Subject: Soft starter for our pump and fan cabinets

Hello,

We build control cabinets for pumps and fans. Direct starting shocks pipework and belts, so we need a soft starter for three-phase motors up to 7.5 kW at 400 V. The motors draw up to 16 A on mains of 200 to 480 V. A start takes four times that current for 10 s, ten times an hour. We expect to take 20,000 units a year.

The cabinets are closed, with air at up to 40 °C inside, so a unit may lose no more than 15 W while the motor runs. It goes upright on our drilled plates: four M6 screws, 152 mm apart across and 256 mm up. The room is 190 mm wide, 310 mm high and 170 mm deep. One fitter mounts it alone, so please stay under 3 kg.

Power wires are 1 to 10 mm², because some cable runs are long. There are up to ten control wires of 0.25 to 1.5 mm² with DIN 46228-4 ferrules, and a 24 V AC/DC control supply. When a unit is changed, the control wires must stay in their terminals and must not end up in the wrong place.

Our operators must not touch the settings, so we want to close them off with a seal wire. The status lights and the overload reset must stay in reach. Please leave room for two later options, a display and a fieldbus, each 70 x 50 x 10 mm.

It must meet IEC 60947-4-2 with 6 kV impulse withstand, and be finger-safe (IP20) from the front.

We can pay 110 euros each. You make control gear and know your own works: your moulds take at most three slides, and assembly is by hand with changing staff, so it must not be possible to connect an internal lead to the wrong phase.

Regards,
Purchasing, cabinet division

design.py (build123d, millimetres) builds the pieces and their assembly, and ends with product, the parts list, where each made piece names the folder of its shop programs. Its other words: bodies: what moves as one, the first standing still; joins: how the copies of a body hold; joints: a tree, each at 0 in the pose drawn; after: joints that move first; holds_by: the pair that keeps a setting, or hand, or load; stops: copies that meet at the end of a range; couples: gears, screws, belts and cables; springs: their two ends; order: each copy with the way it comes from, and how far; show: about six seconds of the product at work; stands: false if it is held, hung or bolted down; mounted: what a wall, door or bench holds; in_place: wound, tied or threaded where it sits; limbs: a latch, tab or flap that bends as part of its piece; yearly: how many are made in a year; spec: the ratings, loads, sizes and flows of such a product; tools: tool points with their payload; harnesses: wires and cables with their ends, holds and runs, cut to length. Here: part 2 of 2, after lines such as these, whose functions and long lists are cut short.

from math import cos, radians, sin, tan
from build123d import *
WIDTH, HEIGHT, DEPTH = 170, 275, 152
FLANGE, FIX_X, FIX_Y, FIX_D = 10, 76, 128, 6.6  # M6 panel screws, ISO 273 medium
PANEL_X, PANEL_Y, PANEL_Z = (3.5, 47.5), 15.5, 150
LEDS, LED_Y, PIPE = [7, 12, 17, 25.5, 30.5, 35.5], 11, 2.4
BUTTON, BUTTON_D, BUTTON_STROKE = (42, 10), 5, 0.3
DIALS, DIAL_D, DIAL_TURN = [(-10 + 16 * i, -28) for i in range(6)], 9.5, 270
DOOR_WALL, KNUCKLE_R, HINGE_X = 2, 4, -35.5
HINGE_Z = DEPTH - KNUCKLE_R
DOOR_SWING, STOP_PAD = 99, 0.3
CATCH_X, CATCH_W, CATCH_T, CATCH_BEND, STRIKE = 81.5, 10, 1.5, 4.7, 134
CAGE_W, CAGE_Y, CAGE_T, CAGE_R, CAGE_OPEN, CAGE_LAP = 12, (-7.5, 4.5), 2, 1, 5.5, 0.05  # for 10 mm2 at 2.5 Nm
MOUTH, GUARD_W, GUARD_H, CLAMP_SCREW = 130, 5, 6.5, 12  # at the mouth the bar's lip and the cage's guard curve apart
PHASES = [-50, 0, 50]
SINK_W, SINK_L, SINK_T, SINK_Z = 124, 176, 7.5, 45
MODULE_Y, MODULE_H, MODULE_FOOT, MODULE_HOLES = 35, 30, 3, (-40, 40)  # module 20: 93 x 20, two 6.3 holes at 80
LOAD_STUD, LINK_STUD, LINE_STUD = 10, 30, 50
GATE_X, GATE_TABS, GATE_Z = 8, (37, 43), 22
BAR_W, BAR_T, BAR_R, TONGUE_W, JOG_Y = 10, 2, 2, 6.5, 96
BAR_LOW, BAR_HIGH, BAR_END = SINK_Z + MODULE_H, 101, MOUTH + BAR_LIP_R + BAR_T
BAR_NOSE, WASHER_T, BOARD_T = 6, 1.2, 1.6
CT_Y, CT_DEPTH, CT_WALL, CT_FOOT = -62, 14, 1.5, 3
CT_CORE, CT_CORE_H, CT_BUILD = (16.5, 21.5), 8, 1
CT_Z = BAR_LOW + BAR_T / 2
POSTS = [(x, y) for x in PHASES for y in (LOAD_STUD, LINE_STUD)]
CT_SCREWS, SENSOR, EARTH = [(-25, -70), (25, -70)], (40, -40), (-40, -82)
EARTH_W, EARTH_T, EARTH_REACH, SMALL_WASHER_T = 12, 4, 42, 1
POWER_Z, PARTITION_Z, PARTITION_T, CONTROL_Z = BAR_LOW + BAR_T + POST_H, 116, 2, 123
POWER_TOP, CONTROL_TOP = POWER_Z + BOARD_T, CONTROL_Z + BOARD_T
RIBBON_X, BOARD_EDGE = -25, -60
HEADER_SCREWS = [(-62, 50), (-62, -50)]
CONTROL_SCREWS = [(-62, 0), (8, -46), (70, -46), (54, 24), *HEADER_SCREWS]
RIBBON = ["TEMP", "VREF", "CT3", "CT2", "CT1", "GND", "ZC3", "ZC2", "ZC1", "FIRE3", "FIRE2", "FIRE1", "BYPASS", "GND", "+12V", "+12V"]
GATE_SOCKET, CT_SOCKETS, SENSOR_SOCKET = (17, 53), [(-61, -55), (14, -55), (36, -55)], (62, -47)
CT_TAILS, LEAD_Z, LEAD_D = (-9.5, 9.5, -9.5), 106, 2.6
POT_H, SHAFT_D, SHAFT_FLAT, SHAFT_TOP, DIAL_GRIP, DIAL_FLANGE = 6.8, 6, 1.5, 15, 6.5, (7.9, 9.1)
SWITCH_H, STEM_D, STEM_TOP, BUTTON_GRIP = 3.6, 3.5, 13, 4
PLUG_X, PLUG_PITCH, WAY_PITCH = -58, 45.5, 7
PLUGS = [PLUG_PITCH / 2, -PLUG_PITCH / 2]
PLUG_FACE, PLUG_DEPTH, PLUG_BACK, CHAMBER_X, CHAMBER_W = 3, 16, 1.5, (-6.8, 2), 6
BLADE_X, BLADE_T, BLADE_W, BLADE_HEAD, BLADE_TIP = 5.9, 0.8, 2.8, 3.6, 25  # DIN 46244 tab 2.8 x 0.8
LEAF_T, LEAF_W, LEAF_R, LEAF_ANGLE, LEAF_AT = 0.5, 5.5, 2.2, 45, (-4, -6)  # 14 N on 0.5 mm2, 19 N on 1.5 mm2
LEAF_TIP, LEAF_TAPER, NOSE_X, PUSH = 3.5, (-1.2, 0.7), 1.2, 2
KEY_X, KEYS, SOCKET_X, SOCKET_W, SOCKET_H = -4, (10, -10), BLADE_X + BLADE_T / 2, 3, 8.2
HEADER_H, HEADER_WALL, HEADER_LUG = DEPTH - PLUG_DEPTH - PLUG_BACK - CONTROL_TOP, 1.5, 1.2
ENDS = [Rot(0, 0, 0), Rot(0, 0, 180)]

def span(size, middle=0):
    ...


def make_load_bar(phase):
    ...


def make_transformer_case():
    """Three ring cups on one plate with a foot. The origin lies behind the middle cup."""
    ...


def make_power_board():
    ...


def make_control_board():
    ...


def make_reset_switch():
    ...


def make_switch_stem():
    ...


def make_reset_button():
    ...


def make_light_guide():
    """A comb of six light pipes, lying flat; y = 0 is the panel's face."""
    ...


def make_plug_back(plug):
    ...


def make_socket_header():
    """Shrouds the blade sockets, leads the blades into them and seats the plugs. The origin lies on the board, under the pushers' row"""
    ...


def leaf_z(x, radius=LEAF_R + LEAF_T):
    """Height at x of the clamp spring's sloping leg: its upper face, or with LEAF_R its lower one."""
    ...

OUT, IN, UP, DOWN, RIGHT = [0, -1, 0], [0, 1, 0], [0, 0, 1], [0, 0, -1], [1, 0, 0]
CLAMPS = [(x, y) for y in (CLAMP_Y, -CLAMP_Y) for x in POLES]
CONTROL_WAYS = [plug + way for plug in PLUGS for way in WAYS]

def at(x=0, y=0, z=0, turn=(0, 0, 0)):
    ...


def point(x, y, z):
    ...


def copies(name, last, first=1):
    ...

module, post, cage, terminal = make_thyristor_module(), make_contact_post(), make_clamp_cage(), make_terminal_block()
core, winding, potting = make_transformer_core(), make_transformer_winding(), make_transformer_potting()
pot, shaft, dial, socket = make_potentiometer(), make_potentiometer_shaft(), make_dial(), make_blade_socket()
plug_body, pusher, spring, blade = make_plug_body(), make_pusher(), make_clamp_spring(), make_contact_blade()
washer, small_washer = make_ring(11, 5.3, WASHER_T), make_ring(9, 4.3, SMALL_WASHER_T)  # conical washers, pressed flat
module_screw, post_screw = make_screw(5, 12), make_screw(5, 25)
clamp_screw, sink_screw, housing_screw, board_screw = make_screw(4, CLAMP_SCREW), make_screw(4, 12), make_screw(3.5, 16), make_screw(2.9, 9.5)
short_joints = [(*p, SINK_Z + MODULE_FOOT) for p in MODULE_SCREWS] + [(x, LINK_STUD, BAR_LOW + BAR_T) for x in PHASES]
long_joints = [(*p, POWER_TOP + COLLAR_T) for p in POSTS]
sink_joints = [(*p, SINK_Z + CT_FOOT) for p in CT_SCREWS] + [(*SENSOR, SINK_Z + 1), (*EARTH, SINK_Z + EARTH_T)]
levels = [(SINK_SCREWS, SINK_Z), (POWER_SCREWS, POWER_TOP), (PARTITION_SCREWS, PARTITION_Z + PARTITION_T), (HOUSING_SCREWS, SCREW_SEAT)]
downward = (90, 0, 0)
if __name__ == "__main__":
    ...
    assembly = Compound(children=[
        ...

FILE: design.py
        at(PHASES[1], 0, BAR_LOW) * ENDS[1] * make_load_bar(1),  # Load bar T2-1
        at(PHASES[2], 0, BAR_LOW) * ENDS[1] * make_load_bar(2),  # Load bar T3-1
        at(0, CT_Y, CT_Z, downward) * make_transformer_case(),  # Transformer case-1
        *[at(x, CT_Y - CT_WALL - CT_BUILD, CT_Z, downward) * core for x in PHASES],  # Transformer core
        *[at(x, CT_Y - CT_WALL, CT_Z, downward) * winding for x in PHASES],  # Transformer winding
        *[at(x, CT_Y, CT_Z, downward) * potting for x in PHASES],  # Transformer potting
        *[at(*p, BAR_LOW + BAR_T) * post for p in POSTS],  # Contact post
        at(z=POWER_Z) * make_power_board(),  # Power board-1
        *[at(*p, BAR_HIGH + BAR_T) * ENDS[p[1] < 0] * cage for p in CLAMPS],  # Clamp cage
        *[at(*p, BAR_HIGH + BAR_T + CLAMP_SCREW) * clamp_screw for p in CLAMPS],  # Clamp screw
        *[at() * end * terminal for end in ENDS],  # Terminal block
        at(z=CONTROL_Z) * make_control_board(),  # Control board-1
        *[at(*p, CONTROL_TOP) * pot for p in DIALS],  # Potentiometer
        *[at(*p, CONTROL_TOP) * shaft for p in DIALS],  # Potentiometer shaft
        *[at(*p, CONTROL_TOP + SHAFT_TOP - DIAL_GRIP) * dial for p in DIALS],  # Dial
        at(*BUTTON, CONTROL_TOP) * make_reset_switch(),  # Reset switch-1
        at(*BUTTON, CONTROL_TOP) * make_switch_stem(),  # Switch stem-1
        at(*BUTTON, CONTROL_TOP + STEM_TOP - BUTTON_GRIP) * make_reset_button(),  # Reset button-1
        at(0, LED_Y, PANEL_Z, downward) * make_light_guide(),  # Light guide-1
        *[at(PLUG_X + SOCKET_X, y, CONTROL_TOP) * socket for y in CONTROL_WAYS],  # Blade socket
        at(PLUG_X, 0, CONTROL_TOP) * make_socket_header(),  # Socket header-1
        *[at(PLUG_X, y, DEPTH) * plug_body for y in PLUGS],  # Plug body
        at(PLUG_X, PLUGS[0], DEPTH) * make_plug_back(0),  # Plug back-1
        at(PLUG_X, PLUGS[1], DEPTH) * make_plug_back(1),  # Relay plug back-1
        *[at(PLUG_X, y, DEPTH) * pusher for y in CONTROL_WAYS],  # Pusher
        *[at(PLUG_X, y, DEPTH) * spring for y in CONTROL_WAYS],  # Clamp spring
        *[at(PLUG_X + BLADE_X, y, DEPTH) * blade for y in CONTROL_WAYS],  # Contact blade
        *[at(*p) * washer for p in short_joints + long_joints],  # Conical washer
        *[at(x, y, z + WASHER_T) * module_screw for x, y, z in short_joints],  # Module screw
        *[at(x, y, z + WASHER_T) * post_screw for x, y, z in long_joints],  # Post screw
        *[at(*p) * small_washer for p in sink_joints],  # Sink washer
        *[at(x, y, z + SMALL_WASHER_T) * sink_screw for x, y, z in sink_joints],  # Sink screw
        *[at(*p, z) * housing_screw for places, z in levels for p in places],  # Housing screw
        *[at(*p, CONTROL_TOP + HEADER_LUG * (p in HEADER_SCREWS)) * board_screw for p in CONTROL_SCREWS],  # Board screw
    ])


def put(names, way=OUT, travel=40):
    return {"put": names, "from": way, "travel": travel}


def plug_steps(n):
    ways = (6 * n, 6 * n - 5)
    return {"group": f"plug {n}", "steps": [{"put": [f"Plug body-{n}"]}, *[put(copies(name, *ways), IN) for name in ("Pusher", "Contact blade", "Clamp spring")], put([PLUG_BACKS[n - 1]], IN)]}


def made(name, material, finish, **more):
    return {name: {"folder": name.lower().replace(" ", "_"), "material": material, "finish": finish, **more}}


def tapped(d, pitch, places, z):
    return [{"male": False, "d": d, "pitch": pitch, "from": [x, y, z[0]], "to": [x, y, z[1]]} for x, y in places]


def sleeved_pair(name, unit, socket, way, nets, colours, **holds):
    """Two wires of the control circuit in an insulating sleeve, from the power stack to their socket on the power board. Each pair's plug has its own key"""
    return {"name": name, "after": "Housing screw-6", "ends": {"unit": unit, "board": {"board": "Power board-1", "ref": f"J{socket}", "keyed": "by length"}},
            "holds": holds, "runs": [{"via": ["unit", *way, "board"], "cover": "sleeve"}],
            "wires": [[net, f"unit.{pin}", f"board.{pin}", f"AWG24 PTFE {colour}", 0.1] for pin, (net, colour) in enumerate(zip(nets, colours), 1)]}


def phase_leads(n, x):
    """A module's gate loom, whose one plug reaches no other phase's socket, and the transformer's lead"""
    y, socket, clip = MODULE_Y + sum(GATE_TABS) / 2, x + GATE_SOCKET[0], CT_SOCKETS[n - 1][0]
    tabs = {end: {"on": f"Thyristor module-{n}", "by": "spade 2.8", "at": point(x + side, y, SINK_Z + GATE_Z), "out": OUT, "row": UP, "pitch": GATE_TABS[1] - GATE_TABS[0]}
            for end, side in (("T", -GATE_X), ("L", GATE_X))}
    under_bar = [point(x - GATE_X, y, 92), point(socket + 3, y, 92), point(socket + 3, y, 112), point(socket + 3, GATE_SOCKET[1], 112)]
    yield {"name": f"Gate loom {n}", "after": "Post screw-6", "ends": {**tabs, "board": {"board": "Power board-1", "ref": f"J{2 * n + 1}", "keyed": "by length"}},
           "runs": [{"via": ["T", 86, *under_bar, "board"], "dressed": True}, ["L", 50, point(socket - 3, y - 8, LEAD_Z), "board"]],
           "wires": [[f"{lead}{end}{n}", f"{end}.{tab}", f"board.{GATE_PINS[lead + end]}", f"AWG24 PTFE {colour}", 0.1]
                     for end, colours in (("T", ("blue", "white")), ("L", ("red", "yellow"))) for tab, lead, colour in zip((1, 2), "KG", colours)]}
    tails = {"on": f"Transformer potting-{n}", "by": "lead", "at": point(x + CT_TAILS[n - 1], CT_Y - CT_DEPTH + 0.5, CT_Z), "out": DOWN, "row": OUT, "pitch": 2}
    yield sleeved_pair(f"Transformer lead {n}", tails, 2 * n + 2, [55, point(clip, -86, 92), "clip", 13], [f"CT{n}", "VREF"], ["white", "black"],
                       clip={"by": "Transformer case-1", "at": point(clip, CT_Y - CT_WALL / 2, LEAD_Z), "along": UP})


GATE_PINS, PLUG_BACKS = {"KL": 1, "GL": 5, "KT": 4, "GT": 8}, ["Plug back-1", "Relay plug back-1"]
SENSOR_LEAD = sleeved_pair("Sensor lead", {"on": "Temperature sensor-1", "by": "lead", "at": point(SENSOR[0] + 16, SENSOR[1], SINK_Z + 2.2), "out": RIGHT, "row": UP, "pitch": 2},
                           2, [95, point(79, -42, 80), point(75, -45, LEAD_Z)], ["TEMP", "GND"], ["blue", "black"])
# The ribbon's free plug is led through the partition's slot. Only its supply cores carry 0.2 A, the others some mA
RIBBON_CABLE = {"name": "Ribbon", "after": "Housing screw-6",
                "ends": {"power": {"board": "Power board-1", "ref": "J1", "exit": OUT}, "control": {"board": "Control board-1", "ref": "J3", "exit": IN, "after": "Board screw-6"}},
                "runs": [["power", 55, point(RIBBON_X, BOARD_EDGE - 15, LEAD_Z), "control"]],
                "cables": [{"kind": "ribbon 16-way", "from": "power", "to": "control", "cores": [[net, str(pin), str(pin), "grey", 0.2] for pin, net in enumerate(RIBBON, 1)]}]}
BLUE_GREY, BLACK = "#566a85 plastic", "#2b2b2d plastic"
POT = {"bought": "rotary potentiometer 9 mm 10k, 6 mm flatted shaft, 10 mNm friction torque", "material": "PBT-GF30", "finish": "black plastic", "grams": 1}
SWITCH = {"bought": "tactile switch 6 x 6 x 13, 24 V 50 mA, spring return", "material": "PBT-GF30", "finish": "black plastic", "grams": 0.2}
M4_WASHER = {"bought": "DIN 6796 conical washer M4", "material": "spring steel", "finish": "zinc steel", "grams": 0.4}
THREE, SIX = range(1, 4), range(1, 7)

product = {
    "name": "Three-phase motor soft starter",
    "yearly": 20000,
    "pieces": {
        **made("Base", "PA6-GF30 V0", BLACK),
        **made("Front housing", "PC-ABS V0", BLUE_GREY),
        **made("Door", "PC-ABS V0", BLUE_GREY),
        **made("Partition", "PC-ABS V0", BLACK),
        **made("Terminal block", "PA6-GF30 V0", BLUE_GREY),
        **made("Clamp cage", "steel DC01", "zinc steel"),
        **made("Heat sink", "aluminium 6063-T6", "aluminium"),
        **{k: v for bar in ("Line bar L", "Load bar T") for n in THREE for k, v in made(f"{bar}{n}", "copper ETP", "tin").items()},
        **made("Contact post", "copper ETP", "tin"),
        **made("Earth bar", "brass C260", "tin"),
        **made("Transformer case", "PA6-GF30 V0", BLACK),
        **made("Transformer core", "grain-oriented electrical steel", "steel"),
        **made("Transformer winding", "copper winding", "copper"),
        **made("Transformer potting", "cast polyurethane", BLACK),
        **made("Power board", "FR4", "green plastic"),
        **made("Control board", "FR4", "green plastic"),  # without the controller's firmware
        **made("Dial", "PC-ABS V0", "#c4c7cc plastic"),
        **made("Reset button", "PC-ABS V0", "#2f74d0 plastic"),
        **made("Light guide", "PC", "clear"),
        **made("Plug body", "PA6 V0", BLUE_GREY),
        **made("Plug back", "PA6-GF30 V0", BLACK),
        **made("Relay plug back", "PA6-GF30 V0", BLACK),
        **made("Socket header", "PA6-GF30 V0", BLACK),
        **made("Pusher", "PBT-GF30 V0", "#c4c7cc plastic"),
        **made("Clamp spring", "stainless spring steel 301", "stainless steel", flexible=True),
        **made("Contact blade", "brass C260", "tin"),
        "Thyristor module": {"bought": "dual thyristor module 20 mm, 1600 V 55 A, 65 W while starting", "material": "PBT-GF30", "finish": "#d8d8d2 plastic", "grams": 85,
                             "threads": tapped(5, 0.8, [(0, y - MODULE_Y) for y in (LOAD_STUD, LINK_STUD, LINE_STUD)], (MODULE_H, MODULE_H - 11))},
        "Temperature sensor": {"bought": "PTC probe 95 C with ring lug M4 and leads", "material": "brass", "finish": "tin", "grams": 1.5},
        "Potentiometer": POT, "Potentiometer shaft": POT, "Reset switch": SWITCH, "Switch stem": SWITCH,
        "Blade socket": {"bought": "upright board receptacle for a 2.8 x 0.8 tab, two solder pins, 6 A", "material": "brass", "finish": "tin", "grams": 0.4},
        "Conical washer": {"bought": "DIN 6796 conical washer M5", "material": "spring steel", "finish": "zinc steel", "grams": 0.7},
        "Earth washer": M4_WASHER, "Sink washer": M4_WASHER,
        "Earth screw": {"bought": "ISO7045 M4x8"},
        "Clamp screw": {"bought": "ISO7045 M4x12 8.8"},
        "Module screw": {"bought": "ISO7045 M5x12"},
        "Post screw": {"bought": "ISO7045 M5x25"},
        "Sink screw": {"bought": "ISO7045 M4x12 8.8"},
        "Housing screw": {"bought": "TAPPING 3.5x16"},
        "Board screw": {"bought": "TAPPING 2.9x9.5"},
    },
    # Dials and button slip onto their shafts with a little play; the flat turns the shaft and the housing keeps them on
    "bodies": {
        "frame": ["Base-1"], "door": ["Door-1"], "button": ["Switch stem-1", "Reset button-1"],
        **{f"dial {n}": [f"Potentiometer shaft-{n}", f"Dial-{n}"] for n in SIX},
        **{f"cage {n}": [f"Clamp cage-{n}"] for n in SIX},
        **{f"screw {n}": [f"Clamp screw-{n}"] for n in SIX},
        **{f"pusher {n}": [f"Pusher-{n}"] for n in range(1, 13)},
    },
    "joins": [
        *[[f"Transformer winding-{n}", f"Transformer core-{n}", "linked"] for n in THREE],
        *[[f"Transformer potting-{n}", other, "glue"] for n in THREE for other in (f"Transformer winding-{n}", "Transformer case-1")],  # the resin itself bonds as it cures
        *[[part, "Control board-1", "solder"] for part in [*copies("Potentiometer", 6), *copies("Blade socket", 12), "Reset switch-1"]],
        *[[post, "Power board-1", "solder"] for post in copies("Contact post", 6)],
        ["Light guide-1", "Front housing-1", "weld"],  # the plastics are welded by ultrasound
        ["Front housing-1", "Partition-1", "snap"], ["Door-1", "Front housing-1", "snap"],
        *[[back, other, how] for n, back in enumerate(PLUG_BACKS, 1) for other, how in ((f"Plug body-{n}", "weld"), ("Front housing-1", "snap"))],
    ],
    "joints": [
        {"name": "door", "type": "hinge", "on": "frame", "moves": "door", "at": point(HINGE_X, 0, HINGE_Z), "axis": DOWN, "range": [0, DOOR_SWING],
         "after": {"catch": CATCH_BEND}, "holds_by": "hand"},  # no finger works the catch: a pull on the door cams it aside
        {"name": "reset", "type": "slide", "on": "frame", "moves": "button", "at": point(*BUTTON, CONTROL_TOP + SWITCH_H), "axis": IN, "range": [0, BUTTON_STROKE]},
        *[{"name": f"dial {n}", "type": "hinge", "on": "frame", "moves": f"dial {n}", "at": point(*p, CONTROL_TOP + POT_H), "axis": IN, "range": span(DIAL_TURN),
           "holds_by": [f"Potentiometer-{n}", f"Potentiometer shaft-{n}"]} for n, p in enumerate(DIALS, 1)],
        *[{"name": f"cage {n}", "type": "slide", "on": "frame", "moves": f"cage {n}", "at": point(*p, BAR_HIGH), "axis": OUT, "range": [0, CAGE_OPEN]} for n, p in enumerate(CLAMPS, 1)],
        *[{"name": f"screw {n}", "type": "hinge", "on": "frame", "moves": f"screw {n}", "at": point(*p, BAR_HIGH), "axis": IN, "range": [0, CAGE_OPEN / 0.7 * 360]} for n, p in enumerate(CLAMPS, 1)],
        *[{"name": f"pusher {n}", "type": "slide", "on": "frame", "moves": f"pusher {n}", "at": point(PLUG_X, y, DEPTH), "axis": IN, "range": [0, PUSH]} for n, y in enumerate(CONTROL_WAYS, 1)],
    ],
    "limbs": [{"name": "catch", "of": "Door-1", "box": [[CATCH_X - 2, -CATCH_W, STRIKE - 4], [CATCH_X + 1, CATCH_W, HINGE_Z - 0.5]],
               "at": point(CATCH_X - CATCH_T / 2, 0, HINGE_Z - 0.5), "axis": UP, "range": [0, CATCH_BEND]}],
    "couples": [{"follows": f"cage {n}", "drive": f"screw {n}", "ratio": 0.7 / 360, "between": [f"Clamp cage-{n}", f"Clamp screw-{n}"]} for n in SIX],
    # Each leaf stands on its fixed leg; the pusher bears on the middle of the other leg, whose tip clamps the wire
    "springs": [{"copy": f"Clamp spring-{n}", "from": ["frame", point(PLUG_X + LEAF_AT[0] - LEAF_R, y, DEPTH - PLUG_DEPTH)],
                 "to": [f"pusher {n}", point(PLUG_X + NOSE_X, y, DEPTH + leaf_z(NOSE_X))]} for n, y in enumerate(CONTROL_WAYS, 1)],
    "stops": [
        *[{"joint": "door", "at": angle, "between": ["Door-1", "Front housing-1"]} for angle in (0, DOOR_SWING)],
        {"joint": "reset", "at": BUTTON_STROKE, "between": ["Switch stem-1", "Reset switch-1"]},
        *[{"joint": f"cage {n}", "at": end, "between": [f"Clamp cage-{n}", f"Line bar L{n}-1" if n < 4 else f"Load bar T{n - 3}-1"]} for n in SIX for end in (0, CAGE_OPEN)],
        *[{"joint": f"pusher {n}", "at": end, "between": [f"Pusher-{n}", stop]} for n in range(1, 13) for end, stop in ((0, f"Plug body-{1 + (n > 6)}"), (PUSH, PLUG_BACKS[n > 6]))],
    ],
    "harnesses": [*[lead for n, x in enumerate(PHASES, 1) for lead in phase_leads(n, x)], SENSOR_LEAD, RIBBON_CABLE],
    "order": [
        *[{"group": f"coil {n}", "steps": [{"put": [f"Transformer core-{n}"]}, {"put": [f"Transformer winding-{n}"], "in_place": "wound"}]} for n in THREE],
        {"group": "transformers", "steps": [
            {"put": ["Transformer case-1"]}, *[put([f"@coil {n}"], DOWN) for n in THREE], {"put": copies("Transformer potting", 3), "in_place": "poured"}]},
        {"group": "bypass", "steps": [{"put": ["Power board-1"]}, put(copies("Contact post", 6))]},
        {"group": "power stack", "steps": [
            {"put": ["Heat sink-1"]}, put([*copies("Thyristor module", 3), "Temperature sensor-1"]), put(["@transformers"]),
            put(copies("Sink washer", 3), travel=60), put(copies("Sink screw", 3), travel=60), put(copies("Conical washer", 6), travel=60), put(copies("Module screw", 6), travel=60),
            *[put([f"Load bar T{n}-1"], DOWN, 160) for n in THREE], put([f"Line bar L{n}-1" for n in THREE]),
            put(copies("Conical washer", 9, 7)), put(copies("Module screw", 9, 7)), put(["@bypass"]),
            put(copies("Conical washer", 15, 10)), put(copies("Post screw", 6), travel=60),
            *[{"put": copies("Clamp cage", last, last - 2), "path": [[0, -5, 0], [0, 0, away]]} for last, away in ((3, 40), (6, -40))], put(copies("Clamp screw", 6))]},
        {"group": "controls", "steps": [
            {"put": ["Control board-1"]}, put(copies("Blade socket", 12)), *[put([f"Potentiometer-{n}", f"Potentiometer shaft-{n}"]) for n in SIX],
            put(["Reset switch-1", "Switch stem-1"]), put([*copies("Dial", 6), "Reset button-1"])]},
        {"group": "front", "steps": [{"put": ["Front housing-1"]}, put(["Light guide-1"], IN, 60)]},
        plug_steps(1), plug_steps(2),
        {"put": ["Base-1"]}, put(["@power stack"], travel=120), put(copies("Housing screw", 6), travel=100),
        put(["Earth bar-1"], DOWN, 70), put(["Sink washer-4", "Earth washer-1"], travel=90), put(["Sink screw-4", "Earth screw-1"], travel=90),
        put(copies("Terminal block", 2)), put(["Partition-1"]), put(copies("Housing screw", 10, 7)),
        put(["@controls"]), put(copies("Board screw", 4)), put(["Socket header-1"]), put(copies("Board screw", 6, 5)),
        put(["@front"], travel=60), put(copies("Housing screw", 12, 11)),
        put(["@plug 1"]), put(["@plug 2"]), put(["Door-1"]),
    ],
    "show": [
        {"move": {**{f"screw {n}": 1440 for n in SIX}, "pusher 1": PUSH}, "seconds": 1},
        {"move": {"pusher 1": 0, "catch": CATCH_BEND}, "seconds": 0.2}, {"move": {"door": 95}, "seconds": 1.2},
        {"move": {f"dial {n}": 40 * n - 140 for n in SIX}, "seconds": 1},
        {"move": {"door": 0}, "seconds": 1.2}, {"move": {"catch": 0, "reset": BUTTON_STROKE}, "seconds": 0.3},
        {"move": {"reset": 0}, "seconds": 0.2}, {"light": True, "seconds": 1},
    ],
    "stands": False,
    "mounted": ["Base-1"],  # by the installer's four M6 screws, in two holes and two slots
    "spec": {"size": [WIDTH, DEPTH, HEIGHT], "grams": 2300, "volts": 480, "amps": 18, "hz": 50, "ka": 5, "bil_kv": 6, "watts_lost": 10, "cooling": "AN", "ip": 20,
             "mates": [["Thyristor module-1", "module 20"], ["Heat sink-1", "sink 20"], ["Base-1", f"holes {2 * FIX_X}"]],
             "swap": {"pull": OUT, "grip": "Base-1", "release": "screws", "live": False, "tools": True}},
}
